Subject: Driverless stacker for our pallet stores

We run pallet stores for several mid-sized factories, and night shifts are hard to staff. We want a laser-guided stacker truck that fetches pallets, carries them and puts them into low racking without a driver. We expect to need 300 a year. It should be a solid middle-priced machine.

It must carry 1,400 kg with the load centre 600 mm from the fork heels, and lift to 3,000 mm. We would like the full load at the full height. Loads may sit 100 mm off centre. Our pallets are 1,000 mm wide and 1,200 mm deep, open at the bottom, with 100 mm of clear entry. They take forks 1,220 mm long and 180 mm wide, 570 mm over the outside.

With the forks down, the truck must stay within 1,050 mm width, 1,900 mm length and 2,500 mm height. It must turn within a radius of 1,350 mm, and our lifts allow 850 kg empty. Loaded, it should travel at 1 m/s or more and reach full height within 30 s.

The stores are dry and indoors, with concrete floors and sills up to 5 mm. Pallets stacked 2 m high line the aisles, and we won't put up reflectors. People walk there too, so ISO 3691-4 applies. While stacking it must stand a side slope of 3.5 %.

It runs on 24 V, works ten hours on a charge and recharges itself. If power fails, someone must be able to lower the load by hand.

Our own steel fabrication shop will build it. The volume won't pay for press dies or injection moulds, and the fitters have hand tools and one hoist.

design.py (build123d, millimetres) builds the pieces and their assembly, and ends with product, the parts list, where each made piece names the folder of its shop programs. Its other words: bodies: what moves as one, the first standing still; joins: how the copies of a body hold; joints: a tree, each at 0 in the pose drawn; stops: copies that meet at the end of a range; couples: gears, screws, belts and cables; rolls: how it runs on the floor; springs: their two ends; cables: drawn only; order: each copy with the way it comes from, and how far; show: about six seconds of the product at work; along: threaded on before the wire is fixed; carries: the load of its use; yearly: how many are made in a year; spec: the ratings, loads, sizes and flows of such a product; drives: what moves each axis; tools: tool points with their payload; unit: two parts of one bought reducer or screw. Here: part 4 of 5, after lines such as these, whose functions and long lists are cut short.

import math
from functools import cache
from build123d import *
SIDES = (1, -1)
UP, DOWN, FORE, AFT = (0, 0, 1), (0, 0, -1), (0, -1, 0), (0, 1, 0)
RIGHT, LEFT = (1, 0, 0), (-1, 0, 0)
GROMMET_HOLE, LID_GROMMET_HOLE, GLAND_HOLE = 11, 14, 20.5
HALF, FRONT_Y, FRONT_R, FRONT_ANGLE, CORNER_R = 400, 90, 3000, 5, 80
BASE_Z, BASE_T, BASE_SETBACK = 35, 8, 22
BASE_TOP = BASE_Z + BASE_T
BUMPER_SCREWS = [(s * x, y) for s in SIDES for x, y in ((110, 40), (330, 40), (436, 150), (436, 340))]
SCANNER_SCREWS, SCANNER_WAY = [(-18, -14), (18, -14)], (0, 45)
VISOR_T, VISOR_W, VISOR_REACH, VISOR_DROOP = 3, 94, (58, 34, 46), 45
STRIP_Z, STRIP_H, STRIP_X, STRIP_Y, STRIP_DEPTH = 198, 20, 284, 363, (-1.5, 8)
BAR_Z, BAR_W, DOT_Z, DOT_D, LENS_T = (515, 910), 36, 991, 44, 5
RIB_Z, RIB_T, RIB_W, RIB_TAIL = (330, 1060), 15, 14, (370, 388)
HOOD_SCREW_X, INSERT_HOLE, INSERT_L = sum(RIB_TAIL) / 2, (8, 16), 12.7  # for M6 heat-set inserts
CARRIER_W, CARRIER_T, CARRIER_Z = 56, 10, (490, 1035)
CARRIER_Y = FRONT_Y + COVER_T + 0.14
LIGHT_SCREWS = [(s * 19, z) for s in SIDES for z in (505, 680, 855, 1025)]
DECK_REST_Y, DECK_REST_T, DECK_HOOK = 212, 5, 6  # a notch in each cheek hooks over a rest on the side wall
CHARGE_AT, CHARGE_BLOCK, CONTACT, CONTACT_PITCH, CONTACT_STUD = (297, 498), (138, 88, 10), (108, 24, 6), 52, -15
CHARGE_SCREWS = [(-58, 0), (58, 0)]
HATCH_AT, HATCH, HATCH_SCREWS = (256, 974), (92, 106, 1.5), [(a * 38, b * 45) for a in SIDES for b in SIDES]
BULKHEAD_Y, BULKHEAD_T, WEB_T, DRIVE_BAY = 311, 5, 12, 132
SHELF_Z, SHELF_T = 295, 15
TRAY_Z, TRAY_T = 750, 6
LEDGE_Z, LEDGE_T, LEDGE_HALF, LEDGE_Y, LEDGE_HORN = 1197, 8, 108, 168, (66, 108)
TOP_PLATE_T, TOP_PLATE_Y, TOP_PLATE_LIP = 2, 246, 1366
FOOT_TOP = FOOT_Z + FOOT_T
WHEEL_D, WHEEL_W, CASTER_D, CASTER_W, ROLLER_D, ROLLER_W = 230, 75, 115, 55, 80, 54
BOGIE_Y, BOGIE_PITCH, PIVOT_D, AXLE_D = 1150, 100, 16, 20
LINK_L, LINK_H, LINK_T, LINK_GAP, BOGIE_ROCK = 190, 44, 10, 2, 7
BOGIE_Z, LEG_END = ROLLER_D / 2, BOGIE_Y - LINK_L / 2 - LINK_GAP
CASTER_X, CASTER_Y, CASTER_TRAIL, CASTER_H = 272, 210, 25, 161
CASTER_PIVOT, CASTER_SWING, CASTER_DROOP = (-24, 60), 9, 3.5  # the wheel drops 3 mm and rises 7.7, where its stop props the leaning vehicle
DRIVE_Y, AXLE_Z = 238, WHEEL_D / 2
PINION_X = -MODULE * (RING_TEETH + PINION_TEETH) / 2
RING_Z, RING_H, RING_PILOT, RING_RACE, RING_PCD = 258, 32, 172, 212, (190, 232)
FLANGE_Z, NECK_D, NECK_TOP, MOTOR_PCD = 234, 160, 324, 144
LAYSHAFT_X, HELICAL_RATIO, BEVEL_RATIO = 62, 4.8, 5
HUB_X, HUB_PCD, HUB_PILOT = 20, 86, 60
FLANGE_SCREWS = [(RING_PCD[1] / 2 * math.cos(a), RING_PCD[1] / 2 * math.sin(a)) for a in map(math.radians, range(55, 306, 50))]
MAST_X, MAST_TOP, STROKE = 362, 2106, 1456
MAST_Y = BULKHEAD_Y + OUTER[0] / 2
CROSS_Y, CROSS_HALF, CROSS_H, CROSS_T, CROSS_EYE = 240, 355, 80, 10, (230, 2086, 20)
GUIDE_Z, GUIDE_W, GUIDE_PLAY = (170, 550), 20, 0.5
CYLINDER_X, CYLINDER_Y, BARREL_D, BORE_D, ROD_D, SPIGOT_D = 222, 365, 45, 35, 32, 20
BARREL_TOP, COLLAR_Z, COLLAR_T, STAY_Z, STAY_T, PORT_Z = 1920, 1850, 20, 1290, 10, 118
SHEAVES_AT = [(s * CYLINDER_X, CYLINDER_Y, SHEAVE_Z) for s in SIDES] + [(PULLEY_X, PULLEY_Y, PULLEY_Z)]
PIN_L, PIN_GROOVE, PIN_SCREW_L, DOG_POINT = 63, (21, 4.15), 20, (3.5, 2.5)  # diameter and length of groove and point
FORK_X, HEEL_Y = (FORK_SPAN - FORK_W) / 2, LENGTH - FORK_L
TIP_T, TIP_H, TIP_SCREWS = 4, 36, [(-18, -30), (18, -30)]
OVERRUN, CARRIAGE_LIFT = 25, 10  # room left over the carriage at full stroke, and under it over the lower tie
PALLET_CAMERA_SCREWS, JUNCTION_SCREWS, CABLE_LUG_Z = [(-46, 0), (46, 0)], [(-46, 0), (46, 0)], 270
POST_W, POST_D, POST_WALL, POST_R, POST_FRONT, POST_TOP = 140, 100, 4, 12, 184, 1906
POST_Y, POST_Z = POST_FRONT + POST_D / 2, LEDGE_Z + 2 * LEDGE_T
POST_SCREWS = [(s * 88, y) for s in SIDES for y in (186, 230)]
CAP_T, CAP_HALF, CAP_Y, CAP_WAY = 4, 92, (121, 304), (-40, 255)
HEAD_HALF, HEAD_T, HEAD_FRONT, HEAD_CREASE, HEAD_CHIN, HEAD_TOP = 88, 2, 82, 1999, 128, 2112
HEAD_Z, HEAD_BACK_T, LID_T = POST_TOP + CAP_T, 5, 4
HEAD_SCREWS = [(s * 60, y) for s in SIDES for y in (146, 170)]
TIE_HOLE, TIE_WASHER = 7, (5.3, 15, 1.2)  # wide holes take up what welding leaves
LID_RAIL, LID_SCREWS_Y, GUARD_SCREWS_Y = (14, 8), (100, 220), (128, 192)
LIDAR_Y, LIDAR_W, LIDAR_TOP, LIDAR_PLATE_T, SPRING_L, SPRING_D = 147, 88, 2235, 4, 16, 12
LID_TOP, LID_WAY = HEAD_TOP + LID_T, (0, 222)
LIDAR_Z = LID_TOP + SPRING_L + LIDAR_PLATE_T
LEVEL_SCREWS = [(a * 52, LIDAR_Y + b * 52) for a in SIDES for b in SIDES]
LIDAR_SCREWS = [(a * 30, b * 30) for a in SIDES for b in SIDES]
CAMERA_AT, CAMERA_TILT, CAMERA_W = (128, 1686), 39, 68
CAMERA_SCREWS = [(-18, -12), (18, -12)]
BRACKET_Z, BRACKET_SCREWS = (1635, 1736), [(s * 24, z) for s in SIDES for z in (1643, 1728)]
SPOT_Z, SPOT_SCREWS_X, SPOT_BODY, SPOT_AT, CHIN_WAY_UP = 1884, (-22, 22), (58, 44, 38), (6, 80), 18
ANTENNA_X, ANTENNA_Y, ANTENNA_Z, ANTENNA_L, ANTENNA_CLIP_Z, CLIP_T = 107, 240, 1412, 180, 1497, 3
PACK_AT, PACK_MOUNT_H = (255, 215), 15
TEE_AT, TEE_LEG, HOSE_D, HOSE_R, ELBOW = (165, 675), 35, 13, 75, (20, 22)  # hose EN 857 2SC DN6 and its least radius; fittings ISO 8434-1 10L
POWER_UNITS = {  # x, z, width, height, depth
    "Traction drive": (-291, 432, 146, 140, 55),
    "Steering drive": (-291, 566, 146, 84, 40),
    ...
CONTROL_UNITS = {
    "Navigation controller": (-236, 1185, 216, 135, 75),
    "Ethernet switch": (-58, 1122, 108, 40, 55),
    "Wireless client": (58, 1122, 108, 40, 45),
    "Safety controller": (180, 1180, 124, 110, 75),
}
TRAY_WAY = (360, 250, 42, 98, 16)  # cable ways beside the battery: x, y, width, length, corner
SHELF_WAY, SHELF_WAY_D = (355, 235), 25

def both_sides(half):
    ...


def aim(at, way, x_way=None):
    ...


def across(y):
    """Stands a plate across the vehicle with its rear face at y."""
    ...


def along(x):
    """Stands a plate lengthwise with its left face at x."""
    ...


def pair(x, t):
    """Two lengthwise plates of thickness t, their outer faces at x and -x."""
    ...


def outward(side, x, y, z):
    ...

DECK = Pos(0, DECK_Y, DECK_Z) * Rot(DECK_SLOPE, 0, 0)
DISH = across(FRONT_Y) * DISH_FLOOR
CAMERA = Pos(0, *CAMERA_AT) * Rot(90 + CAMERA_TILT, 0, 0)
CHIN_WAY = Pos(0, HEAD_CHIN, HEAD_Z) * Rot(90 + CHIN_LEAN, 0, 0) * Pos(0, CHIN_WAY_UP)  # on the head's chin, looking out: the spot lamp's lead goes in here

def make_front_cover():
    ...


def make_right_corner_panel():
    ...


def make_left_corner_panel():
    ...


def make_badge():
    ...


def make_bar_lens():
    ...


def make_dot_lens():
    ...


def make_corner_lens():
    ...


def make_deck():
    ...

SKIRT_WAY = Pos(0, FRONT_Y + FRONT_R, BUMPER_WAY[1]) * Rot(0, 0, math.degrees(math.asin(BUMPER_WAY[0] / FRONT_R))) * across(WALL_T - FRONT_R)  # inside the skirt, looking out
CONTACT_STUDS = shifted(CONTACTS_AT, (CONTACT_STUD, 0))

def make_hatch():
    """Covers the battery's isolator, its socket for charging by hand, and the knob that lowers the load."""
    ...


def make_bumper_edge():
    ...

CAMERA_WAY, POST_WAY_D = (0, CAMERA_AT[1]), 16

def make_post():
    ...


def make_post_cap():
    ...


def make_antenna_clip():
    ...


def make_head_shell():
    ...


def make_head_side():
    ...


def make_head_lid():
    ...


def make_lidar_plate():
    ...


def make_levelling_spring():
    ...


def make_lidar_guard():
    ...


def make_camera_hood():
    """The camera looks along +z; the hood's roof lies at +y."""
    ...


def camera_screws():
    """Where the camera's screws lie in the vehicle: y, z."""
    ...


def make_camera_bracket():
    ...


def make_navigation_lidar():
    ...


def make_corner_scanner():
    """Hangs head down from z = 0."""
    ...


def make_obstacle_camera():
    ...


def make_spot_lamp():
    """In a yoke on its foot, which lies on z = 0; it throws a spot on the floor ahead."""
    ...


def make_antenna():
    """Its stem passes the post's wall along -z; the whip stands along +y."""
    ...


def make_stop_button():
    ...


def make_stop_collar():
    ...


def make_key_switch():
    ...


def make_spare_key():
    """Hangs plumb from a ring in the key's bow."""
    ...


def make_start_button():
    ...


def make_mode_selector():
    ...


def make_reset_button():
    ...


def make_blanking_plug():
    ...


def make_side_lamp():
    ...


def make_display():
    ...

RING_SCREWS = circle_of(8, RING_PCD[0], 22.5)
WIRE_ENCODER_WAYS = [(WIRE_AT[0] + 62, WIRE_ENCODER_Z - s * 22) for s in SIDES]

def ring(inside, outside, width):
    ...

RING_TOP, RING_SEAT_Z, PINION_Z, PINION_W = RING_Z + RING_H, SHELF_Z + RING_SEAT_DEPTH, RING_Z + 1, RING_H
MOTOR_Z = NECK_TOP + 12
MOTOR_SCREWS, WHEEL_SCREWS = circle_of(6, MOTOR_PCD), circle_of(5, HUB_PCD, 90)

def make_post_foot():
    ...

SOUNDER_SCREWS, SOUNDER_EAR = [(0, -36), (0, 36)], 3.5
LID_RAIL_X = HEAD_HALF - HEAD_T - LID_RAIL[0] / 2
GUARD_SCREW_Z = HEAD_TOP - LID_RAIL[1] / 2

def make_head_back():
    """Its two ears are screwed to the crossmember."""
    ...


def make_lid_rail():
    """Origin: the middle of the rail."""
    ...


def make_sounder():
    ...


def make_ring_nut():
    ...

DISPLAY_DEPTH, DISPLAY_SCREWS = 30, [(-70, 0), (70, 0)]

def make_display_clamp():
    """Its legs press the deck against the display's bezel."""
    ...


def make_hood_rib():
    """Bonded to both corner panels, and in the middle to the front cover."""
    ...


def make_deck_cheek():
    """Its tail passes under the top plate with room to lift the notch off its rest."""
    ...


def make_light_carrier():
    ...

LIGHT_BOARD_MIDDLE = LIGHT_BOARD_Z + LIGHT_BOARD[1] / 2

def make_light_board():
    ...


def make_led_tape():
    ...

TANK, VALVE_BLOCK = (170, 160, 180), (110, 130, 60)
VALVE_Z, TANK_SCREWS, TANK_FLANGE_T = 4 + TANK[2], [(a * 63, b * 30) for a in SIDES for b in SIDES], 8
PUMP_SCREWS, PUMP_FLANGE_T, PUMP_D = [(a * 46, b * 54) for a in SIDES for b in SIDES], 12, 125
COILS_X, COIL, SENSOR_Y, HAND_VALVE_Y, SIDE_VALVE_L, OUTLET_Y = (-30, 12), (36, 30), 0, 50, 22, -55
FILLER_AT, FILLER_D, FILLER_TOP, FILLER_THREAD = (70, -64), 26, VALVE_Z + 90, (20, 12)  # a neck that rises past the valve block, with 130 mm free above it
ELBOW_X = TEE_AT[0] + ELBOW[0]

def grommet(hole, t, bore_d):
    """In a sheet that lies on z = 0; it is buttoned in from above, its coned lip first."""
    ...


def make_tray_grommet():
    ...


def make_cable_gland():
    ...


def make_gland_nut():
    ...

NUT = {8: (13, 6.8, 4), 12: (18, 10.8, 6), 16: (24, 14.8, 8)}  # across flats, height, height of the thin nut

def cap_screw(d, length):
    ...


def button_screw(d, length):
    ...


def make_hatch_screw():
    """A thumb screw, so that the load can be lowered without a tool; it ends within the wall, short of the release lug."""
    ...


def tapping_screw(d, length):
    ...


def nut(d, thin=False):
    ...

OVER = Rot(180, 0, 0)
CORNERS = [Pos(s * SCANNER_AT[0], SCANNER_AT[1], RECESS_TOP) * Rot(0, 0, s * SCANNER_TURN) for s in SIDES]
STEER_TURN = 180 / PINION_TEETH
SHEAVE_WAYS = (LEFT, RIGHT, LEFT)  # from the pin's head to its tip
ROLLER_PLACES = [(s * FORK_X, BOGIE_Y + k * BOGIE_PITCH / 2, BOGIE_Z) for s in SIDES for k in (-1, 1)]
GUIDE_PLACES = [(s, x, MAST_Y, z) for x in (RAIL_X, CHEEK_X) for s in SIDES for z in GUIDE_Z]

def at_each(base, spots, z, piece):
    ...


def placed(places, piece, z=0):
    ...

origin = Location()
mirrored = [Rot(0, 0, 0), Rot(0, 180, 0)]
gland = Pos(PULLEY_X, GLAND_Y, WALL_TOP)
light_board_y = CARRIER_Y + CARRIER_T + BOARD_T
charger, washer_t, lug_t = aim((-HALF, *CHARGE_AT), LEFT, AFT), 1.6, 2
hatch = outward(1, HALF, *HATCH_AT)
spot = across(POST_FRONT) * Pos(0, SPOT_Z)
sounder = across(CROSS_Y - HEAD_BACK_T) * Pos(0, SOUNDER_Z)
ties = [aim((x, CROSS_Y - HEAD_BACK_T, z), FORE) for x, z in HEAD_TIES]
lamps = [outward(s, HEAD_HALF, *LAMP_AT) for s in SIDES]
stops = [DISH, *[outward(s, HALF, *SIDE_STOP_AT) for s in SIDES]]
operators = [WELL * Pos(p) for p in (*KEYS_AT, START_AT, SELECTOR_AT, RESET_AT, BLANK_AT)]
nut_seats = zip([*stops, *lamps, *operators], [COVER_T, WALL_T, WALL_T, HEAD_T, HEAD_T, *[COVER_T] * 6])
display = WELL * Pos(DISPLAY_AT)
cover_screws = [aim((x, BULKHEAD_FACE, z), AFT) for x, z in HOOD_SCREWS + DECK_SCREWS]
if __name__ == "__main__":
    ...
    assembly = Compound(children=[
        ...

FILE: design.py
        *at_each(charger, CONTACT_STUDS, -washer_t - NUT[8][1] - lug_t, ring(8.4, 16, lug_t)),  # Ring terminal
        *at_each(charger, CONTACT_STUDS, -washer_t - NUT[8][1] - lug_t, OVER * nut(8, True)),  # Terminal nut
        *at_each(charger, CHARGE_SCREWS, CHARGE_BLOCK[2] - 5, cap_screw(5, 10)),  # Block screw
        hatch * make_hatch(),  # Hatch
        *at_each(hatch, HATCH_SCREWS, HATCH[2], make_hatch_screw()),  # Hatch screw

        *placed(CORNERS, make_corner_scanner(), -VISOR_T),  # Corner scanner
        *[p for c in CORNERS for p in at_each(c, SCANNER_SCREWS, 0, button_screw(4, 10))],  # Scanner screw
        *[c * aim((*SCANNER_WAY, 0), DOWN) * grommet(GROMMET_HOLE, VISOR_T, 6) for c in CORNERS],  # Grommet
        Pos(*LID_WAY, HEAD_TOP) * grommet(LID_GROMMET_HOLE, LID_T, 6.4),  # Lid grommet
        Pos(*CAP_WAY, POST_TOP) * grommet(LID_GROMMET_HOLE, CAP_T, 3.4),  # Cap grommet
        across(POST_FRONT + POST_WALL) * Pos(CAMERA_WAY) * grommet(POST_WAY_D, POST_WALL + HEAD_T, 12),  # Camera grommet
        CHIN_WAY * Pos(0, 0, -HEAD_T) * grommet(GROMMET_HOLE, HEAD_T, 4.4),  # Chin grommet
        *placed([*[across(BULKHEAD_Y) * Pos(p) for p in WIRE_ENCODER_WAYS], SKIRT_WAY], grommet(GROMMET_HOLE, BULKHEAD_T, 4.4)),  # Bulkhead grommet
        *[Pos(s * TRAY_WAY[0], TRAY_WAY[1], TRAY_Z) * make_tray_grommet() for s in SIDES],  # Tray grommet
        *at_each(origin, both_sides([SHELF_WAY]), SHELF_Z, grommet(SHELF_WAY_D, SHELF_T, 21)),  # Shelf grommet
        gland * make_cable_gland(),  # Cable gland
        gland * Pos(0, 0, -TOP_PLATE_T) * OVER * make_gland_nut(),  # Gland nut
        Pos(0, 0, BASE_TOP) * make_bumper_edge(),  # Bumper edge
        *at_each(origin, BUMPER_SCREWS, BASE_Z, OVER * button_screw(5, 16)),  # Bumper screw
        *[Pos(0, 0, STRIP_Z + STRIP_H / 2) * m * make_corner_lens() for m in mirrored],  # Corner lens
        *[Pos(0, 0, STRIP_Z + STRIP_H / 2) * m * make_led_tape() for m in mirrored],  # LED tape

        Pos(0, 0, LEDGE_Z + LEDGE_T) * make_post_foot(),  # Post foot
        Pos(0, POST_Y, POST_Z) * make_post(),  # Post
        Pos(0, 0, POST_TOP) * make_post_cap(),  # Post cap
        *[Pos(s * ANTENNA_X, ANTENNA_Y, ANTENNA_CLIP_Z) * Rot(0, 0, 90 - s * 90) * make_antenna_clip() for s in SIDES],  # Antenna clip
        *at_each(origin, POST_SCREWS, POST_Z, cap_screw(8, 16)),  # Post screw
        *[outward(s, POST_W / 2, ANTENNA_Y, ANTENNA_Z) * make_antenna() for s in SIDES],  # Antenna
        origin * make_camera_bracket(),  # Camera bracket
        *at_each(across(POST_FRONT), BRACKET_SCREWS, HEAD_T, button_screw(4, 8)),  # Bracket screw
        CAMERA * make_camera_hood(),  # Camera hood
        CAMERA * make_obstacle_camera(),  # Obstacle camera
        *[outward(s, CAMERA_W / 2 + 2 * HEAD_T, y, z) * button_screw(4, 12) for s in SIDES for y, z in camera_screws()],  # Camera screw
        spot * make_spot_lamp(),  # Spot lamp
        *[spot * Pos(x, 0, 3) * button_screw(4, 8) for x in SPOT_SCREWS_X],  # Spot screw
        origin * make_head_shell(),  # Head shell
        *placed(pair(HEAD_HALF, HEAD_T), make_head_side()),  # Head side
        across(CROSS_Y) * make_head_back(),  # Head back
        *[Pos(s * LID_RAIL_X, sum(LID_SCREWS_Y) / 2, GUARD_SCREW_Z) * make_lid_rail() for s in SIDES],  # Lid rail
        *at_each(origin, HEAD_SCREWS, HEAD_Z + HEAD_T, cap_screw(4, 6)),  # Head screw
        *placed(ties, ring(*TIE_WASHER)),  # Tie washer
        *placed(ties, cap_screw(5, 16), TIE_WASHER[2]),  # Head tie
        sounder * make_sounder(),  # Sounder
        *at_each(sounder, SOUNDER_SCREWS, SOUNDER_EAR, cap_screw(4, 8)),  # Sounder screw
        *placed(lamps, make_side_lamp()),  # Side lamp
        Pos(0, 0, HEAD_TOP) * make_head_lid(),  # Head lid
        *[Pos(s * LID_RAIL_X, y, LID_TOP) * button_screw(4, 10) for s in SIDES for y in LID_SCREWS_Y],  # Lid screw
        *at_each(origin, LEVEL_SCREWS, LID_TOP, make_levelling_spring()),  # Levelling spring
        Pos(0, LIDAR_Y, LIDAR_Z - LIDAR_PLATE_T) * make_lidar_plate(),  # Lidar plate
        Pos(0, LIDAR_Y, LIDAR_Z) * make_navigation_lidar(),  # Navigation lidar
        *at_each(Pos(0, LIDAR_Y), LIDAR_SCREWS, LIDAR_Z - LIDAR_PLATE_T, OVER * cap_screw(4, 10)),  # Lidar screw
        *at_each(origin, LEVEL_SCREWS, LIDAR_Z, cap_screw(4, 25)),  # Levelling screw
        origin * make_lidar_guard(),  # Lidar guard
        *[outward(s, HEAD_HALF + HEAD_T, y, GUARD_SCREW_Z) * button_screw(4, 12) for s in SIDES for y in GUARD_SCREWS_Y],  # Guard screw

        DECK * make_deck(),  # Deck
        *[along(s * HOOD_SCREW_X - RIB_T / 2) * make_deck_cheek() for s in SIDES],  # Deck cheek
        display * make_display(),  # Display
        display * make_display_clamp(),  # Display clamp
        *at_each(display, DISPLAY_SCREWS, -DISPLAY_DEPTH - HEAD_T, OVER * cap_screw(4, 10)),  # Display screw
        *placed(operators[:2], make_key_switch()),  # Key switch
        operators[1] * make_spare_key(),  # Spare key
        operators[2] * make_start_button(),  # Start button
        operators[3] * make_mode_selector(),  # Mode selector
        operators[4] * make_reset_button(),  # Reset button
        operators[5] * make_blanking_plug(),  # Blanking plug
        *placed(stops, make_stop_collar()),  # Stop collar
        *placed(stops, make_stop_button(), 2),  # Stop button
        *[seat * Pos(0, 0, -t) * OVER * make_ring_nut() for seat, t in nut_seats],  # Ring nut
        across(FRONT_Y) * make_front_cover(),  # Front cover
        origin * make_right_corner_panel(),  # Right corner panel
        origin * make_left_corner_panel(),  # Left corner panel
        *[Pos(0, 0, z) * make_hood_rib() for z in RIB_Z],  # Hood rib
        origin * make_badge(),  # Badge
        across(CARRIER_Y + CARRIER_T) * make_light_carrier(),  # Light carrier
        across(CARRIER_Y) * Pos(0, sum(BAR_Z) / 2) * make_bar_lens(),  # Bar lens
        across(CARRIER_Y) * Pos(0, DOT_Z) * make_dot_lens(),  # Dot lens
        across(light_board_y) * Pos(0, LIGHT_BOARD_MIDDLE) * make_light_board(),  # Light board
        *[aim((x, light_board_y, z), AFT) * tapping_screw(2.9, 9.5) for x, z in LIGHT_SCREWS],  # Light screw
        *placed(cover_screws, ring(6, INSERT_HOLE[0], -INSERT_L)),  # Insert
        *placed(cover_screws, cap_screw(6, 16), BULKHEAD_T),  # Cover screw
    ])


# ---------------------------------------------------------------- pieces

BLACK, BLUE, CYAN = "#2b2b2d paint", "#3c50f0 paint", "#19e0e6 plastic"
DARK, GREY, YELLOW = "#1e1e20 plastic", "#8c9096 paint", "#e0b020 plastic"
PITCH = {3: 0.5, 4: 0.7, 5: 0.8, 6: 1, 8: 1.25, 10: 1.5, 12: 1.75}


def made(material, finish, *names):
    return {name: {"folder": name.lower().replace(" ", "_"), "material": material, "finish": finish} for name in names}


def standard(size, *names, **words):
    return {name: {"bought": size, **words} for name in names}


def bought(what, finish, grams, *threads, **words):
    return {"bought": what, "finish": finish, "grams": grams, **({"threads": list(threads)} if threads else {}), **words}


def thread(d, start, end, pitch=None, male=False):
    return {"male": male, "d": d, "pitch": pitch or PITCH[d], "from": list(start), "to": list(end)}


def tapped(d, spots, z, depth):
    return [thread(d, (x, y, z), (x, y, z + depth)) for x, y in spots]


GEARBOX = "helical-bevel wheel gearbox 24:1, oil bath, tapered roller bearings"
SLEWING_RING = "four-point slewing ring, sealed, module 3, 88 teeth"
TRACTION_MOTOR = "brushless motor 24 V 1500 W 3000 rpm with two-stage spring brake 3.5 + 4.5 N m, two coils of 15 W, hand release, and safety encoder with two outputs"
STEERING_MOTOR = "servo motor 24 V 400 W with absolute safety encoder with two outputs and planetary gearbox 28:1"
CASTER = "spring-loaded swivel caster 115 x 55, polyurethane, 600 kg, 7.7 mm of travel up and 3 down between steel stops"
CYLINDER = "single-acting hydraulic mast cylinder 35/32 x 1456, 200 bar, with chain anchor collar"
POWER_PACK = ("hydraulic power pack 190 bar, 10 l/min empty and 6.7 laden, 4.5 l steel tank with raised filler neck, with relief valve, check valve, 24 V pressure-compensated proportional lowering valve, "
              "24 V holding seat valve in series with it, hand lowering valve for a pull cable, and pressure sensor")
DRIVE_WHEEL = "drive wheel 230 x 75, polyurethane on cast iron"
MAST_ROLLER, CARRIAGE_ROLLER = (f"combined mast bearing {d} x 32, sealed, with shimmed side roller and weld-on stub 25" for d in (95.5, 85.5))
SPRUNG_GRIP = "cable support grip for 8 mm with offset eye and extension spring 1.4 x 16 x 90, 0.24 N/mm, stainless"
KEY_SWITCH = "key switch 22 mm, 24 V 3 A, with its keys"
KEY_INPUT = "a key input for logic supply and pre-charge"
SHEAVE_BALLS = "double-row ball bearing 3305-2RS"
PANEL_THREAD = thread(22, (0, 0, 0), (0, 0, -18), 1, True)
SWITCH_THREAD = thread(12, (0, 0, 0), (0, 0, 38), 1, True)

PIECES = {
    **made("mild steel S235", BLACK, "Base plate", "Recess liner", "Scanner visor", "Skirt", "Right side wall", "Left side wall", "Bulkhead",
           "Battery tray", "Post ledge", "Ledge gusset", "Top plate", "Cylinder stay", "Caster seat", "Caster web", "Ring guard", "Crossmember", "Hatch",
           "Post foot", "Post", "Post cap", "Antenna clip", "Camera bracket", "Camera hood", "Head shell", "Head side", "Head back", "Lid rail",
           "Head lid", "Lidar plate", "Lidar guard", "Recess cover", "Switch bracket", "Mast flag", "Battery guide", "Tie rail", "Deck rest", "Release lug"),
    **made("structural steel S355", BLACK, "Rear web", "Leg", "Leg cheek", "Mast block", "Leg tie", "Mast foot", "Drive shelf", "Right upright", "Left upright", "Bogie link",
           "Inner rail", "Lower tie", "Cross tie", "Top beam", "Yoke cheek", "Pulley cheek", "Rod seat", "Back plate", "Roller plate", "Fork rib", "Heel doubler",
           "Fork", "Tip guard", "Tip gusset", "Face plate", "Anchor lug", "Cable lug", "Wire lug"),
    **made("mild steel S235", "zinc steel", "Display clamp", "Cable arm", "Sheave spacer", "Roller spacer", "Pinion washer", "Caster shim"),
    **made("steel C45", "blackened steel", "Sheave"),
    **made("alloy steel 42CrMo4", "zinc steel", "Bogie pivot", "Roller axle", "Sheave pin", "Chain anchor"),  # the bar comes quenched and tempered
    **made("alloy steel 42CrMo4", "steel", "Steering pinion"),
    **made("aluminium 5052-H32", "aluminium", "Power panel", "Control panel"),
    **made("aluminium 5052-H32", "#6e7074 paint", "Badge"),
    **made("copper", "nickel", "Contact plate"),
    **made("phosphor bronze", "bronze", "Guide pad"),
    **made("spring steel", BLUE, "Levelling spring"),

    **made("acetal (POM)", DARK, "Contact block", "Cable pulley"),
    **made("ABS", BLACK, "Front cover", "Deck"),
    **made("ABS", BLUE, "Right corner panel", "Left corner panel"),
    **made("ABS", DARK, "Hood rib", "Deck cheek", "Light carrier"),
    **made("acrylic", CYAN, "Bar lens", "Dot lens", "Corner lens"),
    **made("FR4", "green plastic", "Light board", "Output board"),

    "Load roller": bought("load roller 80 x 54, polyurethane on steel, for bearings 6204", YELLOW, 620),
    "Roller shim": bought("supporting ring DIN 988 20 x 28 x 2", "steel", 5),
    "Tie washer": bought("washer ISO 7093 M5", "blackened steel", 1.5),
    "Caster mount": bought(CASTER, "zinc steel", 950),
    "Caster fork": bought(CASTER, "zinc steel", 960),
    "Caster arm": bought(CASTER, "zinc steel", 320),
    "Caster spring": bought(CASTER, BLUE, 55, material="spring steel"),
    "Caster wheel": bought(CASTER, YELLOW, 1700),
    "Slewing inner ring": bought(SLEWING_RING, "steel", 3700, *tapped(10, RING_SCREWS, RING_SEAT_Z, -20)),
    "Slewing gear ring": bought(SLEWING_RING, "steel", 4500, *tapped(10, FLANGE_SCREWS, RING_Z, 20)),
    "Gearbox housing": bought(GEARBOX, GREY, 19000, *tapped(6, MOTOR_SCREWS, NECK_TOP, -16)),
    "Gearbox input": bought(GEARBOX, "steel", 200),
    "Gearbox layshaft": bought(GEARBOX, "steel", 1400),
    "Gearbox output": bought(GEARBOX, "steel", 3900, *tapped(10, WHEEL_SCREWS, HUB_X, 17)),
    "Drive wheel": bought(DRIVE_WHEEL, GREY, 4600),
    "Drive tyre": bought(DRIVE_WHEEL, YELLOW, 1200),
    "Traction stator": bought(TRACTION_MOTOR, BLACK, 8500),
    "Traction rotor": bought(TRACTION_MOTOR, "steel", 4200),
    "Traction brake": bought(TRACTION_MOTOR, "zinc steel", 2200),
    "Traction encoder": bought(TRACTION_MOTOR, DARK, 200),
    "Steering motor": bought(STEERING_MOTOR, BLACK, 3800),
    "Steering shaft": bought(STEERING_MOTOR, "steel", 600, *tapped(6, [(0, 0)], 1, 18)),
    "Pinion key": bought("parallel key DIN 6885 A 6 x 6 x 22", "steel", 6),
    "Proximity switch": bought("inductive proximity switch M12, 4 mm range, 24 V PNP", "chrome", 25, SWITCH_THREAD),
    "Pallet switch": bought("diffuse photoelectric sensor M12, 24 V PNP", "chrome", 25, SWITCH_THREAD),
    "Mast roller stub": bought(MAST_ROLLER, "steel", 370, material="structural steel S355"),
    "Mast side roller": bought(MAST_ROLLER, "steel", 125),
    "Mast roller": bought(MAST_ROLLER, "steel", 760),
    "Carriage roller stub": bought(CARRIAGE_ROLLER, "steel", 370, material="structural steel S355"),
    "Carriage side roller": bought(CARRIAGE_ROLLER, "steel", 125),
    "Carriage roller": bought(CARRIAGE_ROLLER, "steel", 540),
    "Sheave bearing inner ring": bought(SHEAVE_BALLS, "steel", 120),
    "Sheave bearing outer ring": bought(SHEAVE_BALLS, "steel", 230),
    "Sheave shim": bought("shim ring DIN 988 25 x 35 x 1", "steel", 3.7),
    "Pin set screw": bought("set screw with dog point ISO 4028 M5 x 20", "blackened steel", 2.4, thread(5, (0, 0, 0), (0, 0, DOG_POINT[1] - PIN_SCREW_L), male=True)),
    "Sheave circlip": bought("circlip DIN 472 62 x 2", "blackened steel", 11, material="spring steel"),
    "Cylinder barrel": bought(CYLINDER, BLACK, 9800, thread(14, (3 - BARREL_D / 2, 0, PORT_Z - FOOT_TOP), (16 - BARREL_D / 2, 0, PORT_Z - FOOT_TOP), 1.5)),
    "Cylinder rod": bought(CYLINDER, "chrome", 11600),
    "Anchor collar": bought(CYLINDER, BLACK, 380),
    "Burst valve": bought("hose burst valve M14 x 1.5, 8 l/min", "zinc steel", 60, thread(14, (0, 0, 0), (0, 0, -11), 1.5, True), thread(16, (0, 0, 28), (0, 0, 16), 1.5, True)),
    "Hose tee": bought("bulkhead tee 10L, M16 x 1.5, 315 bar", "zinc steel", 170, thread(16, (0, 0, 0), (0, 0, -TEE_LEG), 1.5, True)),
    "Hose elbow": bought("swivel elbow 10L, M16 x 1.5, 315 bar", "zinc steel", 55, thread(16, (0, 0, 0), (0, 0, 10), 1.5)),
    "Hatch screw": bought("knurled thumb screw M4 x 6", "blackened steel", 8.5, thread(4, (0, 0, 0), (0, 0, -6), male=True)),
    "Release knob": bought("pull cable with knob, ferrule M10 x 1", "#d8202c plastic", 25, thread(10, (0, 0, 0), (0, 0, -14), 1, True)),
    "Tension spring": bought(SPRUNG_GRIP, "stainless steel", 26),
    "Cable grip": bought(SPRUNG_GRIP, "stainless steel", 25),
    "Chain end": bought("leaf chain ISO 4347 LH0844, end links", "steel", 90),
    "Anchor pin": bought("anchor pin for leaf chain LH0844, hardened, headed and grooved", "steel", 4.7),
    "Pack mount": bought("rubber mount 25 x 15, M6 stud and M6 thread", "black rubber", 24, thread(6, (0, 0, 0), (0, 0, -10), male=True), *tapped(6, [(0, 0)], PACK_MOUNT_H, -7)),
    "Valve block": bought(POWER_PACK, "aluminium", 5000, *tapped(6, PUMP_SCREWS, VALVE_BLOCK[2], -16),
                          thread(16, *[(ELBOW_X + dx - PACK_AT[0], OUTLET_Y, VALVE_BLOCK[2] / 2) for dx in (-10, 4)], 1.5, True)),
    "Oil tank": bought(POWER_PACK, BLACK, 6450, *tapped(6, TANK_SCREWS, VALVE_Z, -11), thread(FILLER_THREAD[0], (*FILLER_AT, FILLER_TOP), (*FILLER_AT, FILLER_TOP - FILLER_THREAD[1] - 3), 1.5)),
    "Filler cap": bought("oil filler cap with breather, M20 x 1.5", DARK, 15, thread(FILLER_THREAD[0], (0, 0, 0), (0, 0, -FILLER_THREAD[1]), 1.5, True)),
    "Pump motor": bought("DC pump motor 24 V 3000 W with thermal switch", BLACK, 12000),
    "Battery": bought("lithium iron phosphate battery 24 V 180 Ah with protection circuit, thermistors, CAN, main relay with enable input, lockable isolator and switched charging port", "#30343c paint", 58000),
    "Traction drive": bought(f"brushless motor drive 24 V 80 A, 160 A peak, with safe stop 1, safe torque off and {KEY_INPUT}", "aluminium", 1400),
    "Steering drive": bought(f"servo drive 24 V 25 A, 60 A peak, with safe stop 1, safe torque off and {KEY_INPUT}", "aluminium", 600),
    "Pump controller": bought(f"pump motor controller 24 V 200 A, with safe torque off, a current-regulated valve output and {KEY_INPUT}", "aluminium", 900),
    "Main contactor": bought("contactor 24 V 250 A with mirror contact", DARK, 550),
    "Main fuse": bought("fuse 250 A, branch fuse 15 A and three key fuses 5 A in one holder", DARK, 240),
    "Fuse box": bought("fuse box with minus bar, fuses 160 A, 100 A and 40 A", DARK, 480),
    "Converter": bought("isolated converter 24 V to 24 V 300 W with capacitor buffer for 0.6 s", "aluminium", 600),
    "Navigation controller": bought("fanless vehicle computer 24 V 30 W", "#3a3c40 paint", 1800),
    "Ethernet switch": bought("Ethernet switch, 5 ports with 24 V PoE 40 W, 24 V 4 W", GREY, 250),
    "Wireless client": bought("wireless client 24 V 5 W", GREY, 220),
    "Safety controller": bought("safety controller 24 V 8 W with speed, ramp and position monitor for three encoders, 32 inputs, "
                                "6 monitored two-pole safe outputs of 2 A with delays, and 12 standard outputs", YELLOW, 650),
    "Wire encoder": bought("draw-wire safety encoder 3500 mm, 24 V, with two outputs", "aluminium", 700),
    "Junction box": bought("junction box for hybrid cable: a shielded Ethernet port with PoE, passed through, and three sensor ports", DARK, 180),
    "Tip sensor": bought("photoelectric fork tip sensor 24 V PNP", DARK, 70, *tapped(5, TIP_SCREWS, 0, -10)),
    "Pallet camera": bought("depth camera with Ethernet and PoE, 24 V 4 W", DARK, 150, *tapped(4, PALLET_CAMERA_SCREWS, 0, 9)),
    "Corner scanner": bought("laser scanner 270 degrees, 24 V 4 W", DARK, 300, *tapped(4, SCANNER_SCREWS, 0, -10)),
    "Navigation lidar": bought("navigation lidar 360 degrees, 24 V 10 W", DARK, 800, *tapped(4, LIDAR_SCREWS, 0, 10)),
    "Obstacle camera": bought("time-of-flight camera 24 V 8 W", DARK, 450,
                              *[thread(4, (s * CAMERA_W / 2, y, z), (s * (CAMERA_W / 2 - 10), y, z)) for s in SIDES for y, z in CAMERA_SCREWS]),
    "Bumper edge": bought("rubber safety edge 55 x 23 on an aluminium rail, 8k2", "#232325 plastic", 2100, *tapped(5, BUMPER_SCREWS, 0, 12)),
    "LED tape": bought("self-adhesive LED tape, cyan, 24 V 2 W", CYAN, 8),
    "Spot lamp": bought("LED warning spot 24 V 6 W", DARK, 180),
    "Side lamp": bought("LED signal lamp 24 V 1 W, 22 mm mounting", DARK, 60, PANEL_THREAD),
    "Sounder": bought("voice sounder 24 V 5 W, seven messages on three select inputs", DARK, 150),
    "Antenna": bought("hinged whip antenna 2.4 and 5 GHz", DARK, 40, thread(12, (0, 0, 0), (0, 0, -10), 1, True)),
    "Display": bought("touch display 7 inch, 24 V 6 W", DARK, 560, *tapped(4, DISPLAY_SCREWS, -DISPLAY_DEPTH, 10)),
    "Key switch": bought(KEY_SWITCH, DARK, 60, PANEL_THREAD),
    "Spare key": bought(KEY_SWITCH, DARK, 5),
    "Start button": bought("push button 22 mm, 24 V 3 A", "#28a040 plastic", 40, PANEL_THREAD),
    "Mode selector": bought("selector switch 22 mm, 24 V 3 A", "#e4e4e4 plastic", 45, PANEL_THREAD),
    "Reset button": bought("push button 22 mm, small head, 24 V 3 A", DARK, 35, PANEL_THREAD),
    "Blanking plug": bought("blanking plug 22 mm", DARK, 8, thread(22, (0, 0, 0), (0, 0, -14), 1, True)),
    "Stop button": bought("emergency stop button 40 mm, two break contacts, 24 V 3 A", "#d8202c plastic", 60, PANEL_THREAD),
    "Stop collar": bought("emergency stop collar 60 mm", YELLOW, 10),
    "Grommet": bought("rubber grommet 11 x 3", "black rubber", 1, material="rubber"),
    "Bulkhead grommet": bought("rubber grommet 11 x 5", "black rubber", 1, material="rubber"),
    "Chin grommet": bought("rubber grommet 11 x 2", "black rubber", 1, material="rubber"),
    "Lid grommet": bought("rubber grommet 14 x 4", "black rubber", 1, material="rubber"),
    "Camera grommet": bought("rubber grommet 16 x 6", "black rubber", 1, material="rubber"),
    "Cap grommet": bought("rubber grommet 14 x 4, for 3 mm", "black rubber", 1, material="rubber"),
    "Shelf grommet": bought("rubber grommet 25 x 15", "black rubber", 4, material="rubber"),
    "Arm grommet": bought("rubber grommet 38 x 3", "black rubber", 4, material="rubber"),
    "Tray grommet": bought("oblong rubber grommet 98 x 42 x 6", "black rubber", 14, material="rubber"),
    "Cable gland": bought("cable gland M20 x 1.5, for 6 to 12 mm", "chrome", 30, thread(20, (0, 0, 0), (0, 0, -12), 1.5, True)),
    "Gland nut": bought("gland lock nut M20 x 1.5", "chrome", 6, thread(20, (0, 0, 0), (0, 0, 4), 1.5)),
    "Contact sleeve": bought("brass spacer 8.4 x 12 x 7", "brass", 3.5),
    "Ring terminal": bought("cable lug 25 mm2, M8", "copper", 2.6),
    "Insert": bought("knurled heat-set insert M6 x 12.7, 8.7 over the knurl, for an 8.0 hole", "brass", 2.4, *tapped(6, [(0, 0)], 0, -INSERT_L), material="brass C360"),
    "Ring nut": bought("ring nut M22 x 1", DARK, 3, thread(22, (0, 0, 0), (0, 0, 6), 1)),

    # Screws in metal are fitted with medium-strength thread locker, except those that carry current and the hatch's thumb screws.
    **standard("BEARING 6204", "Roller bearing inner ring", "Roller bearing outer ring"),
    **standard("ISO4762 M10x40", "Flange screw"),
    **standard("ISO4762 M10x30", "Ring screw"),
    **standard("ISO4762 M10x25", "Wheel screw"),
    **standard("ISO4762 M8x25", "Steering screw"),
    **standard("ISO4762 M8x20", "Caster screw"),
    **standard("ISO4762 M8x16", "Post screw"),
    **standard("ISO4762 M6x25", "Motor screw", "Pump screw", "Beam screw", finish="blackened steel"),
    **standard("ISO4762 M6x20", "Pinion screw"),
    **standard("ISO4762 M6x16", "Cover screw", "Tank screw"),
    **standard("ISO4762 M6x10", "Battery screw", "Pack screw"),
    **standard("ISO4762 M5x16", "Head tie"),
    **standard("ISO4762 M5x10", "Ring guard screw", "Block screw"),
    **standard("ISO4762 M4x25", "Levelling screw", finish="blackened steel"),
    **standard("ISO4762 M4x12", "Junction screw"),
    **standard("ISO4762 M4x10", "Encoder screw", "Panel screw", "Unit screw", "Lidar screw", "Display screw"),
    **standard("ISO4762 M4x8", "Sounder screw", "Arm screw"),
    **standard("ISO4762 M4x6", "Head screw"),
    **standard("ISO7380 M5x16", "Bumper screw"),
    **standard("ISO7380 M4x12", "Camera screw", "Guard screw", finish="blackened steel"),
    **standard("ISO7380 M4x10", "Scanner screw", "Lid screw", finish="blackened steel"),
    **standard("ISO7380 M4x8", "Bracket screw", "Spot screw", finish="blackened steel"),
    **standard("ISO7380 M4x6", "Recess screw", finish="blackened steel"),
    **standard("ISO7380 M3x6", "Board screw"),
    **standard("ISO10642 M8x30", "Contact stud", finish="brass"),
    **standard("ISO10642 M5x16", "Tip screw", finish="blackened steel"),
    **standard("ISO10642 M4x12", "Pallet camera screw", finish="blackened steel"),
    **standard("ISO4026 M12x35", "Mast stop"),
    **standard("ISO4026 M6x16", "Pivot set screw", "Rod set screw"),
    **standard("ISO4026 M5x10", "Barrel set screw", "Axle set screw"),
    **standard("ISO4032 M12", "Anchor nut"),
    **standard("ISO4032 M8", "Contact nut", finish="brass"),
    **standard("ISO4035 M8", "Terminal nut", finish="brass"),
    **standard("ISO7089 M8", "Contact washer", finish="brass"),
    **standard("ISO4035 M12", "Anchor lock nut", "Mast stop nut"),
    **standard("ISO4035 M12x1", "Switch nut"),
    **standard("ISO4035 M16x1.5", "Tee nut"),
    **standard("DIN6799 4", "Anchor clip"),
    **standard("TAPPING 2.9x9.5", "Light screw"),
    **standard("STANDOFF M3x12", "Standoff"),
}


# ---------------------------------------------------------------- bodies, joins and joints


def of(name, *numbers):
    return [f"{name}-{k}" for k in numbers or (1,)]


def every(name, last, first=1):
    return of(name, *range(first, last + 1))


def ones(*names):
    return [f"{name}-1" for name in names]


def join(kind, these, those):
    """Pairs two lists of copies; each of the shorter list takes its share of the longer."""
    count = max(len(these), len(those))
    return [[these[k * len(these) // count], those[k * len(those) // count], kind] for k in range(count)]


def hinge(name, on, moves, at, axis, **words):
    return {"name": name, "type": "hinge", "on": on, "moves": moves, "at": list(at), "axis": list(axis), **words}


def slide(name, on, moves, ends):
    return {"name": name, "type": "slide", "on": on, "moves": moves, "at": [0, MAST_Y, GUIDE_Z[0]], "axis": list(UP), "range": list(ends)}


GUIDE_PARTS = ("roller stub", "roller", "side roller")


def guides(of_what):
    """All parts of the combined bearings of the mast or the carriage."""
    return [copy for part in GUIDE_PARTS for copy in every(f"{of_what} {part}", 4)]


HANDS = (("right", 1, 1), ("left", 2, -1))  # name, copy, side
UPRIGHTS, WALLS = ones("Right upright", "Left upright"), ones("Right side wall", "Left side wall")
PANELS, WEBS = ones("Right corner panel", "Left corner panel"), every("Rear web", 2)
SHEAVES = every("Sheave", 2) + ones("Cable pulley")
CARRIAGE_ENDS = (-CARRIAGE_LIFT, STROKE + OVERRUN)

BODIES = {
    "frame": ones("Base plate"),
    "drive unit": ones("Slewing gear ring", "Gearbox housing", "Traction stator", "Traction brake", "Traction encoder") + every("Flange screw", 6) + every("Motor screw", 6),
    "drive wheel": ones("Gearbox output", "Drive wheel", "Drive tyre") + every("Wheel screw", 5),
    "layshaft": ones("Gearbox layshaft"),
    "input shaft": ones("Gearbox input"),
    "rotor": ones("Traction rotor"),
    "pinion": ones("Steering shaft", "Pinion key", "Steering pinion", "Pinion washer", "Pinion screw"),
    "inner mast": [*every("Inner rail", 2), *ones("Lower tie", "Cross tie", "Top beam", "Mast flag"), *every("Beam screw", 8), *guides("Mast"),
                   *every("Yoke cheek", 4), *every("Pulley cheek", 2), *every("Rod seat", 2), *every("Rod set screw", 2), *every("Cylinder rod", 2),
                   *every("Sheave bearing inner ring", 3), *every("Sheave spacer", 6), *every("Sheave shim", 6), *every("Sheave pin", 3), *every("Pin set screw", 6)],
    "carriage": [*ones("Back plate", "Face plate", "Cable lug", "Tension spring", "Cable grip", "Wire lug", "Pallet camera", "Pallet switch", "Junction box"),
                 *every("Roller plate", 2), *every("Fork rib", 4), *every("Heel doubler", 4),
                 *every("Fork", 2), *every("Anchor lug", 2), *every("Tip guard", 2), *every("Tip gusset", 4), *every("Tip sensor", 2), *every("Tip screw", 4), *every("Pallet camera screw", 2),
                 *of("Switch nut", 4), *every("Junction screw", 2), *guides("Carriage"),
                 *[c for name in ("Chain anchor", "Chain end", "Anchor pin", "Anchor clip", "Anchor nut", "Anchor lock nut") for c in of(name, 3, 4)]],
    **{f"{hand} caster": of("Caster fork", k) + of("Caster spring", 2 * k - 1, 2 * k) for hand, k, _ in HANDS},
    **{f"{hand} caster arm": of("Caster arm", k) for hand, k, _ in HANDS},
    **{f"{hand} caster wheel": of("Caster wheel", k) for hand, k, _ in HANDS},
    **{f"{hand} bogie": [*of("Bogie link", 2 * k - 1, 2 * k), *of("Roller axle", 2 * k - 1, 2 * k), *of("Roller spacer", 2 * k - 1, 2 * k),
                         *[c for name in ("Roller shim", "Roller bearing inner ring", "Axle set screw") for c in every(name, 4 * k, 4 * k - 3)]] for hand, k, _ in HANDS},
    **{f"load roller {k}": of("Load roller", k) + of("Roller bearing outer ring", 2 * k - 1, 2 * k) for k in range(1, 5)},
    **{f"sheave {k}": [copy, *of("Sheave bearing outer ring", k), *of("Sheave circlip", k)] for k, copy in enumerate(SHEAVES, 1)},
}

WELDS = [
    (ones("Base plate"), every("Recess liner", 2) + ones("Skirt")),
    (every("Recess liner", 2), every("Scanner visor", 2)),
    (every("Recess liner", 2), WEBS),
    (ones("Skirt"), every("Scanner visor", 2) + WALLS),
    (WEBS, every("Leg", 2)),
    (WEBS, every("Caster seat", 2)),
    (WEBS, every("Caster web", 2)),
    (WEBS, UPRIGHTS),
    (every("Leg", 2), every("Leg cheek", 4)),
    (every("Leg", 2), every("Mast block", 2)),
    (WEBS, every("Mast block", 2)),
    (ones("Leg tie"), every("Leg", 2) + WEBS + ones("Mast foot")),
    (every("Caster seat", 2), every("Caster web", 2)),
    (ones("Mast foot"), WEBS + every("Leg", 2) + every("Mast block", 2) + every("Recess liner", 2) + UPRIGHTS),
    (ones("Drive shelf"), WEBS + every("Caster web", 2) + WALLS + ones("Bulkhead")),
    (ones("Bulkhead"), UPRIGHTS + WALLS + ones("Battery tray", "Post ledge", "Top plate") + every("Ledge gusset", 2) + every("Cylinder stay", 2)),
    (ones("Battery tray"), WALLS + every("Battery guide", 2)),
    (WALLS + WALLS, every("Tie rail", 4)),
    (ones("Bulkhead"), of("Tie rail", 5, 6)),
    (WALLS, every("Deck rest", 2)),
    (ones("Right side wall"), ones("Release lug")),
    (ones("Top plate"), WALLS),
    (ones("Post ledge"), every("Ledge gusset", 2)),
    (ones("Crossmember"), UPRIGHTS + ones("Switch bracket")),
    (every("Cylinder barrel", 2), every("Anchor collar", 2)),
    (ones("Lower tie"), every("Inner rail", 2) + ones("Cross tie")),
    (ones("Cross tie"), every("Inner rail", 2)),
    (every("Inner rail", 2) + every("Roller plate", 2), every("Mast roller stub", 4) + every("Carriage roller stub", 4)),
    (of("Inner rail", 2), ones("Mast flag")),
    (ones("Top beam"), every("Yoke cheek", 4) + every("Pulley cheek", 2)),
    (every("Rod seat", 2), every("Yoke cheek", 4)),
    (ones("Back plate"), every("Roller plate", 2) + every("Fork rib", 4) + every("Heel doubler", 4) + every("Anchor lug", 2) + ones("Cable lug", "Wire lug")),
    (every("Fork rib", 4), every("Heel doubler", 4)),
    (every("Fork", 2), every("Fork rib", 4)),
    (every("Fork", 2), every("Heel doubler", 4)),
    (every("Fork", 2), every("Tip guard", 2)),
    (every("Tip guard", 2), every("Tip gusset", 4)),
    (ones("Face plate"), every("Fork rib", 4) + every("Heel doubler", 4) + every("Fork", 2)),
    (ones("Post"), ones("Post foot", "Post cap") + every("Antenna clip", 2)),
    (ones("Head shell"), every("Head side", 2) + ones("Head back")),
    (ones("Head back"), every("Head side", 2)),
    (every("Head side", 2), every("Lid rail", 2)),
]
PRESSED = [
    (every("Load roller", 4), every("Roller bearing outer ring", 8)),
    (SHEAVES, every("Sheave bearing outer ring", 3)),
    (ones("Control panel"), every("Standoff", 4)),
    (every("Hood rib", 2), every("Insert", 4)),  # the inserts are knurled and melted in
    (every("Deck cheek", 2), of("Insert", 5, 6)),
]
GLUED = [
    (ones("Front cover"), PANELS + every("Hood rib", 2) + ones("Badge", "Light carrier")),
    (PANELS + PANELS, every("Hood rib", 2)),
    (ones("Light carrier"), ones("Bar lens", "Dot lens")),
    (ones("Deck"), every("Deck cheek", 2)),
    (ones("Skirt"), every("Corner lens", 2)),
    (every("Corner lens", 2), every("LED tape", 2)),
]
SNAPPED = [
    (every("Anchor clip", 4), every("Anchor pin", 4)),
    (every("Sheave circlip", 3), SHEAVES),
]
LINKED = [(every("Chain end", 4), every("Anchor pin", 4))]  # the end link swings on its pin, and the chain's pull keeps it upright
JOINS = [j for kind, pairs in (("weld", WELDS), ("press", PRESSED), ("glue", GLUED), ("snap", SNAPPED), ("linked", LINKED)) for pair_of in pairs for j in join(kind, *pair_of)]

JOINTS = [
    hinge("steering", "frame", "drive unit", (0, DRIVE_Y, RING_Z), UP, range=[-90, 90]),
    hinge("traction", "drive unit", "drive wheel", (0, DRIVE_Y, AXLE_Z), RIGHT),
    slide("lift", "frame", "inner mast", (0, STROKE)),
    slide("carriage", "inner mast", "carriage", CARRIAGE_ENDS),
    hinge("pinion", "frame", "pinion", (PINION_X, DRIVE_Y, PINION_Z), UP),
    hinge("layshaft", "drive unit", "layshaft", (LAYSHAFT_X, DRIVE_Y, FLANGE_Z), UP),
    hinge("input shaft", "drive unit", "input shaft", (0, DRIVE_Y, FLANGE_Z), UP),
    hinge("rotor", "drive unit", "rotor", (0, DRIVE_Y, MOTOR_Z), UP),
    *[hinge(f"{hand} swivel", "frame", f"{hand} caster", (s * CASTER_X, CASTER_Y, CASTER_H), UP) for hand, _, s in HANDS],
    *[hinge(f"{hand} caster swing", f"{hand} caster", f"{hand} caster arm", (s * CASTER_X, CASTER_Y + CASTER_PIVOT[0], CASTER_PIVOT[1]), RIGHT,
            range=[-CASTER_DROOP, CASTER_SWING]) for hand, _, s in HANDS],
    *[hinge(f"{hand} caster wheel", f"{hand} caster arm", f"{hand} caster wheel", (s * CASTER_X, CASTER_Y + CASTER_TRAIL, CASTER_D / 2), RIGHT) for hand, _, s in HANDS],
    *[hinge(f"{hand} bogie", "frame", f"{hand} bogie", (s * FORK_X, BOGIE_Y, BOGIE_Z), RIGHT, range=[-BOGIE_ROCK, BOGIE_ROCK], holds_by="load") for hand, _, s in HANDS],
    *[hinge(f"load roller {k}", "right bogie" if at[0] > 0 else "left bogie", f"load roller {k}", at, RIGHT) for k, at in enumerate(ROLLER_PLACES, 1)],
    *[hinge(f"sheave {k}", "inner mast", f"sheave {k}", at, RIGHT) for k, at in enumerate(SHEAVES_AT, 1)],
]


# ---------------------------------------------------------------- order of assembly


def put(copies, way=UP, travel=None):
    return {"put": [copies] if isinstance(copies, str) else copies, **({"from": list(way), "travel": travel} if travel else {})}


def one(name, way=UP, travel=None):
    return put(of(name), way, travel)


def by_path(copies, *moves):
    return {"put": [copies] if isinstance(copies, str) else copies, "path": [list(m) for m in moves]}


def from_sides(name, travel, each=1, first=1, ways=(RIGHT, LEFT)):
    """The right-hand copies from one side, then the left-hand ones from the other."""
    return [put(every(name, first + each * (k + 1) - 1, first + each * k), way, travel) for k, way in enumerate(ways)]


def group(name, *steps):
    return {"group": name, "steps": list(steps)}


INWARD = (LEFT, RIGHT)
ON_DECK, ON_DISH = tuple(DECK.z_axis.direction), tuple(DISH.z_axis.direction)
UNDER_DECK = tuple(-DECK.z_axis.direction)


def bogie_steps(hand, k, side):
    steps = []
    for n in (2 * k - 1, 2 * k):
        bearing = lambda m: of("Roller bearing inner ring", m) + of("Roller bearing outer ring", m)
        steps.append(group(f"load roller {n}", put(of("Load roller", n)), put(bearing(2 * n - 1), RIGHT, 30), put(of("Roller axle", n), RIGHT, 90),
                           put(of("Roller spacer", n), LEFT, 60), put(bearing(2 * n), LEFT, 40), *from_sides("Roller shim", 30, first=2 * n - 1)))
    steps.append(group(f"{hand} bogie", put(of("Bogie link", 2 * k)), put(f"@load roller {2 * k - 1}", RIGHT, 30), put(f"@load roller {2 * k}", RIGHT, 30),
                       put(of("Bogie link", 2 * k - 1), RIGHT, 30), put(every("Axle set screw", 4 * k, 4 * k - 3), UP, 20)))
    return steps + [put(f"@{hand} bogie", UP, 120), put(of("Bogie pivot", k), (side, 0, 0), 130), put(of("Pivot set screw", 2 * k - 1, 2 * k), UP, 40)]


def guide_steps(of_what):
    """The stubs are welded in bare; the rollers and their covers follow once the weldment is coated."""
    return [put(of(f"{of_what} {part}", k), (side, 0, 0), 40) for part in GUIDE_PARTS for k, (side, *_) in enumerate(GUIDE_PLACES[:4], 1)]


def anchor_steps(k):
    return [group(f"anchor {k}", put(of("Chain anchor", k)), put(of("Anchor lock nut", k), DOWN, 90)), put(f"@anchor {k}", UP, 90), put(of("Anchor nut", k), DOWN, 60)]


def chain_steps(k):
    return [by_path(of("Chain end", k), (0, 0, 13), (0, -350, 0)), put(of("Anchor pin", k), INWARD[(k - 1) % 2], 29), put(of("Anchor clip", k), DOWN, 12)]


def sheave_steps(k, way):
    back = tuple(-v for v in way)
    return [group(f"sheave {k}", put(SHEAVES[k - 1]), put(of("Sheave bearing inner ring", k) + of("Sheave bearing outer ring", k), way, 40), put(of("Sheave circlip", k), way, 20),
                  put(of("Sheave spacer", 2 * k - 1), way, 20), put(of("Sheave spacer", 2 * k), back, 20),
                  put(of("Sheave shim", 2 * k - 1), way, 20), put(of("Sheave shim", 2 * k), back, 20)),
            put(f"@sheave {k}", FORE, 130), put(of("Sheave pin", k), back, 70), put(of("Pin set screw", 2 * k - 1, 2 * k), AFT, 70)]


def operator_steps(copy, nut_number, way, travel=70):
    return [put(copy, way, travel), put(of("Ring nut", nut_number), tuple(-v for v in way), 50)]


ORDER = [
    # the chassis is welded as far as the drive shelf, and milled; then the outer mast and the body are welded on, and all is coated
    one("Base plate"), put(every("Recess liner", 2), UP, 120), put(WEBS, UP, 150), put(every("Scanner visor", 2), UP, 180), one("Skirt", UP, 280),
    put(every("Leg", 2), AFT, 150), put(every("Leg cheek", 4), UP, 80), put(every("Mast block", 2), AFT, 150), one("Leg tie", UP, 80), one("Mast foot", AFT, 150),
    put(every("Caster seat", 2), UP, 150), put(every("Caster web", 2), UP, 150), one("Drive shelf", UP, 50), put(UPRIGHTS, UP, 250), put(WALLS, UP, 100), one("Bulkhead", FORE, 250),
    one("Battery tray", FORE, 250), put(every("Battery guide", 2), UP, 30), put(every("Tie rail", 6) + every("Deck rest", 2) + ones("Release lug"), FORE, 250),
    one("Post ledge", FORE, 250), put(every("Ledge gusset", 2), FORE, 250), one("Top plate", FORE, 250),
    put(every("Cylinder stay", 2), AFT, 150), one("Crossmember", FORE, 250), one("Switch bracket", RIGHT, 30),
    *[step for _, k, s in HANDS for step in (by_path(of("Recess cover", k), (5 * s, -5, 0), (0, 0, -6), (100 * s, -100, 0)),
                                             put(every("Recess screw", 4 * k, 4 * k - 3), (s, -1, 0), 20))],

    # wheels
    *[step for hand in HANDS for step in bogie_steps(*hand)],
    put(of("Caster shim", 2, 4), DOWN, 180), put(of("Caster shim", 1, 3), DOWN, 180),
    *[put([f"Caster {part}-{k}" for part in ("mount", "fork", "arm", "wheel")] + of("Caster spring", 2 * k - 1, 2 * k), DOWN, 180) for k in (1, 2)],
    put(every("Caster screw", 8), DOWN, 190),

    # drive and steering
    group("drive", put(ones("Gearbox housing", "Gearbox input", "Gearbox layshaft", "Gearbox output")), put(ones("Slewing inner ring", "Slewing gear ring"), UP, 90),
          put(every("Flange screw", 6), DOWN, 290), put(ones("Drive wheel", "Drive tyre"), LEFT, 180), put(every("Wheel screw", 5), LEFT, 180)),
    put("@drive", DOWN, 340), by_path(every("Ring screw", 8), (0, 0, 50), (0, -350, 0)),
    by_path(ones("Traction stator", "Traction rotor", "Traction brake", "Traction encoder"), (0, 0, 25), (0, -320, 0)), by_path(every("Motor screw", 6), (0, 0, 300), (0, -350, 0)),
    group("steering", put(ones("Steering motor", "Steering shaft")), one("Pinion key", (math.cos(math.radians(STEER_TURN)), math.sin(math.radians(STEER_TURN)), 0), 70),
          one("Steering pinion", DOWN, 50), one("Pinion washer", DOWN, 20), one("Pinion screw", DOWN, 30)),
    by_path("@steering", (0, 0, 80), (0, -300, 0)), by_path(every("Steering screw", 4), (0, 0, 250), (0, -300, 0)),
    put(of("Proximity switch", 1), UP, 40), put(of("Switch nut", 1), UP, 40), one("Ring guard", AFT, 150), put(every("Ring guard screw", 4), AFT, 150),

    # mast, cylinders, carriage and chains
    put(of("Proximity switch", 4), FORE, 20), put(of("Switch nut", 5), AFT, 20), by_path(of("Switch nut", 6), (0, -40, 0), (0, 0, -60)),
    group("inner mast", one("Lower tie"), put(every("Inner rail", 2), UP, 30), one("Cross tie", AFT, 30), one("Mast flag", FORE, 30), *guide_steps("Mast")),
    put("@inner mast", UP, 2050), put(every("Guide pad", 2), UP, 70), *from_sides("Mast stop", 50), *from_sides("Mast stop nut", 20),
    *[put(of("Cylinder barrel", k) + of("Cylinder rod", k) + of("Anchor collar", k), UP, 2050) for k in (1, 2)],
    *from_sides("Barrel set screw", 20, ways=INWARD), *from_sides("Burst valve", 30, ways=INWARD), *from_sides("Hose elbow", 30, first=2, ways=INWARD),
    one("Hose tee", AFT, 150), one("Tee nut", FORE, 45), one("Wire encoder", AFT, 150), put(every("Encoder screw", 2), AFT, 150),
    group("carriage", one("Back plate"), put(every("Roller plate", 2), FORE, 30), put(every("Anchor lug", 2) + ones("Cable lug", "Wire lug"), FORE, 120),
          put(every("Fork rib", 4), AFT, 30), put(every("Heel doubler", 4), AFT, 30), put(every("Fork", 2), UP, 600), one("Face plate", UP, 600),
          put(every("Tip guard", 2), DOWN, 80), put(every("Tip gusset", 4), DOWN, 80), *guide_steps("Carriage"), put(every("Tip sensor", 2), DOWN, 80), put(every("Tip screw", 4), UP, 30),
          one("Pallet camera", FORE, 180), put(every("Pallet camera screw", 2), AFT, 30), one("Pallet switch", AFT, 60), by_path(of("Switch nut", 4), (0, -40, 0), (0, 0, -120)),
          one("Junction box", FORE, 120), put(every("Junction screw", 2), FORE, 120),
          *anchor_steps(3), *anchor_steps(4), *chain_steps(3), *chain_steps(4), by_path(ones("Tension spring", "Cable grip"), (0, 0, -3.2), (0, -120, 0))),
    put("@carriage", UP, 2150), *anchor_steps(1), *anchor_steps(2),
    group("top beam", one("Top beam"), put(every("Yoke cheek", 4) + every("Pulley cheek", 2), DOWN, 30), put(every("Rod seat", 2), DOWN, 30),
          *[step for k, way in enumerate(SHEAVE_WAYS, 1) for step in sheave_steps(k, way)]),
    put("@top beam", UP, 180), put(every("Beam screw", 8), UP, 40), put(every("Rod set screw", 2), AFT, 40),
    # the chains' free ends are drawn up from the carriage, fed over the sheaves, and only then pinned at the cylinders
    *chain_steps(1), *chain_steps(2),

    # hydraulics and electrics
    *[by_path(of("Grommet", k), (0, 0, -25), (150 * s, -150, 0)) for _, k, s in HANDS], put(every("Bulkhead grommet", 3), FORE, 300), put(every("Tray grommet", 2), UP, 30),
    put(every("Shelf grommet", 2), UP, 30), one("Release knob", UP, 30),
    one("Cable gland", UP, 30), one("Gland nut", DOWN, 20),
    put(of("Proximity switch", 2, 3), FORE, 250), put(of("Switch nut", 2, 3), FORE, 250), put(of("Junction box", 2), FORE, 250), put(of("Junction screw", 3, 4), FORE, 250),
    group("power pack", put(ones("Valve block", "Oil tank")), put(every("Tank screw", 4), UP, 80), one("Pump motor", UP, 30), put(every("Pump screw", 4), UP, 200),
          one("Hose elbow", LEFT, 30), one("Filler cap", UP, 30)),
    put(every("Pack mount", 4), UP, 30), put("@power pack", FORE, 300), put(every("Pack screw", 4), UP, 30),
    group("power panel", one("Power panel"), put(ones(*POWER_UNITS), FORE, 30), put(every("Unit screw", 14), FORE, 80),
          one("Cable arm", FORE, 90), put(every("Arm screw", 2), FORE, 90), one("Arm grommet", UP, 20)),
    by_path("@power panel", (0, -3, 0), (0, 0, 2), (0, -320, 0)), put(every("Panel screw", 5), FORE, 30),
    group("control panel", one("Control panel"), put(every("Standoff", 4), AFT, 30), put(ones(*CONTROL_UNITS), FORE, 30), put(every("Unit screw", 22, 15), FORE, 90),
          one("Output board", FORE, 90), put(every("Board screw", 4), FORE, 90)),
    put("@control panel", FORE, 320), put(every("Panel screw", 9, 6), FORE, 30),
    group("contacts", one("Contact block"), put(every("Contact plate", 2), LEFT, 20), put(every("Contact stud", 2), LEFT, 40),
          *[put(every(name, 2), RIGHT, 30) for name in ("Contact sleeve", "Contact washer", "Contact nut")]),
    put("@contacts", LEFT, 80), put(every("Block screw", 2), LEFT, 80), put(every("Ring terminal", 2), RIGHT, 14), put(every("Terminal nut", 2), RIGHT, 12),
    *[by_path(of("Corner scanner", k), (0, 0, -11.5), (130 * s, -130, 0)) for _, k, s in HANDS], put(every("Scanner screw", 4), UP, 30),
    one("Bumper edge", FORE, 400), put(every("Bumper screw", 8), DOWN, 60),
    *[step for hand, k, s in HANDS for step in (group(f"{hand} light", put(of("Corner lens", k)), put(of("LED tape", k), (-s, 1, 0), 30)), put(f"@{hand} light", (s, -1, 0), 300))],
    *[step for _, k, s in HANDS for step in (put(of("Stop collar", k + 1), (s, 0, 0), 80), *operator_steps(of("Stop button", k + 1), k + 1, (s, 0, 0), 120))],

    # post and head
    group("post", one("Post foot"), one("Post", UP, 30), one("Post cap", UP, 30), *from_sides("Antenna clip", 50), *from_sides("Antenna", 70),
          one("Camera bracket", FORE, 80), put(every("Bracket screw", 4), FORE, 90), one("Camera grommet", FORE, 90), one("Spot lamp", FORE, 80),
          *[by_path(of("Spot screw", k), (0, -10, 0), (-100 * s, 0, 0)) for _, k, s in HANDS],
          group("camera", one("Obstacle camera"), one("Camera hood", UP, 120)), put("@camera", FORE, 100), *from_sides("Camera screw", 30, 2)),
    put("@post", FORE, 320), put(every("Post screw", 4), UP, 30),
    group("head", one("Head shell"), one("Head back", AFT, 30), *from_sides("Head side", 30), put(every("Lid rail", 2), UP, 30),
          one("Chin grommet", tuple(CHIN_WAY.z_axis.direction), 60), one("Sounder", UP, 160), by_path(every("Sounder screw", 2), (0, -50, 0), (0, 0, 180)), *[step for _, k, s in HANDS for step in operator_steps(of("Side lamp", k), k + 3, (s, 0, 0))]),
    by_path("@head", (0, -5, 0), (0, 0, 20), (0, -320, 0)), put(every("Head screw", 4), UP, 30), put(every("Tie washer", 4), FORE, 180), put(every("Head tie", 4), FORE, 180),
    one("Head lid", UP, 30), put(every("Lid screw", 4), UP, 30), one("Lid grommet", UP, 30), one("Cap grommet", UP, 30),
    group("lidar", one("Lidar plate"), one("Navigation lidar", UP, 30), put(every("Lidar screw", 4), DOWN, 30)),
    put(every("Levelling spring", 4), UP, 30), put("@lidar", UP, 40), put(every("Levelling screw", 4), UP, 140), one("Lidar guard", UP, 150), *from_sides("Guard screw", 30, 2),

    # battery and covers; the hood's two leads are plugged from above before the deck goes on, and the deck's leads while it is held just ahead of its seat
    one("Battery", FORE, 320), put(every("Battery screw", 4), UP, 30), one("Hatch", RIGHT, 80), put(every("Hatch screw", 4), RIGHT, 80),
    group("hood", one("Front cover"), put(PANELS, AFT, 100), put(every("Hood rib", 2), AFT, 180), put(every("Insert", 4), AFT, 30), one("Light carrier", AFT, 230),
          put(ones("Bar lens", "Dot lens", "Badge"), FORE, 30), one("Light board", AFT, 230), put(every("Light screw", 8), AFT, 230),
          put(of("Stop collar", 1), ON_DISH, 30), *operator_steps(of("Stop button", 1), 1, ON_DISH)),
    put("@hood", FORE, 340), put(every("Cover screw", 4), AFT, 150),
    group("deck", one("Deck"), put(every("Deck cheek", 2), UNDER_DECK, 40), put(of("Insert", 5, 6), AFT, 30), one("Display", ON_DECK, 60), one("Display clamp", UNDER_DECK, 120),
          put(every("Display screw", 2), UNDER_DECK, 100),
          *[step for k, copy in enumerate(ones("Key switch") + [of("Key switch", 2) + ones("Spare key")] + ones("Start button", "Mode selector", "Reset button", "Blanking plug"), 6)
            for step in operator_steps(copy, k, ON_DECK)]),
    by_path("@deck", (0, 0, DECK_HOOK + 1), (0, -340, 0)), put(of("Cover screw", 5, 6), AFT, 150),
]
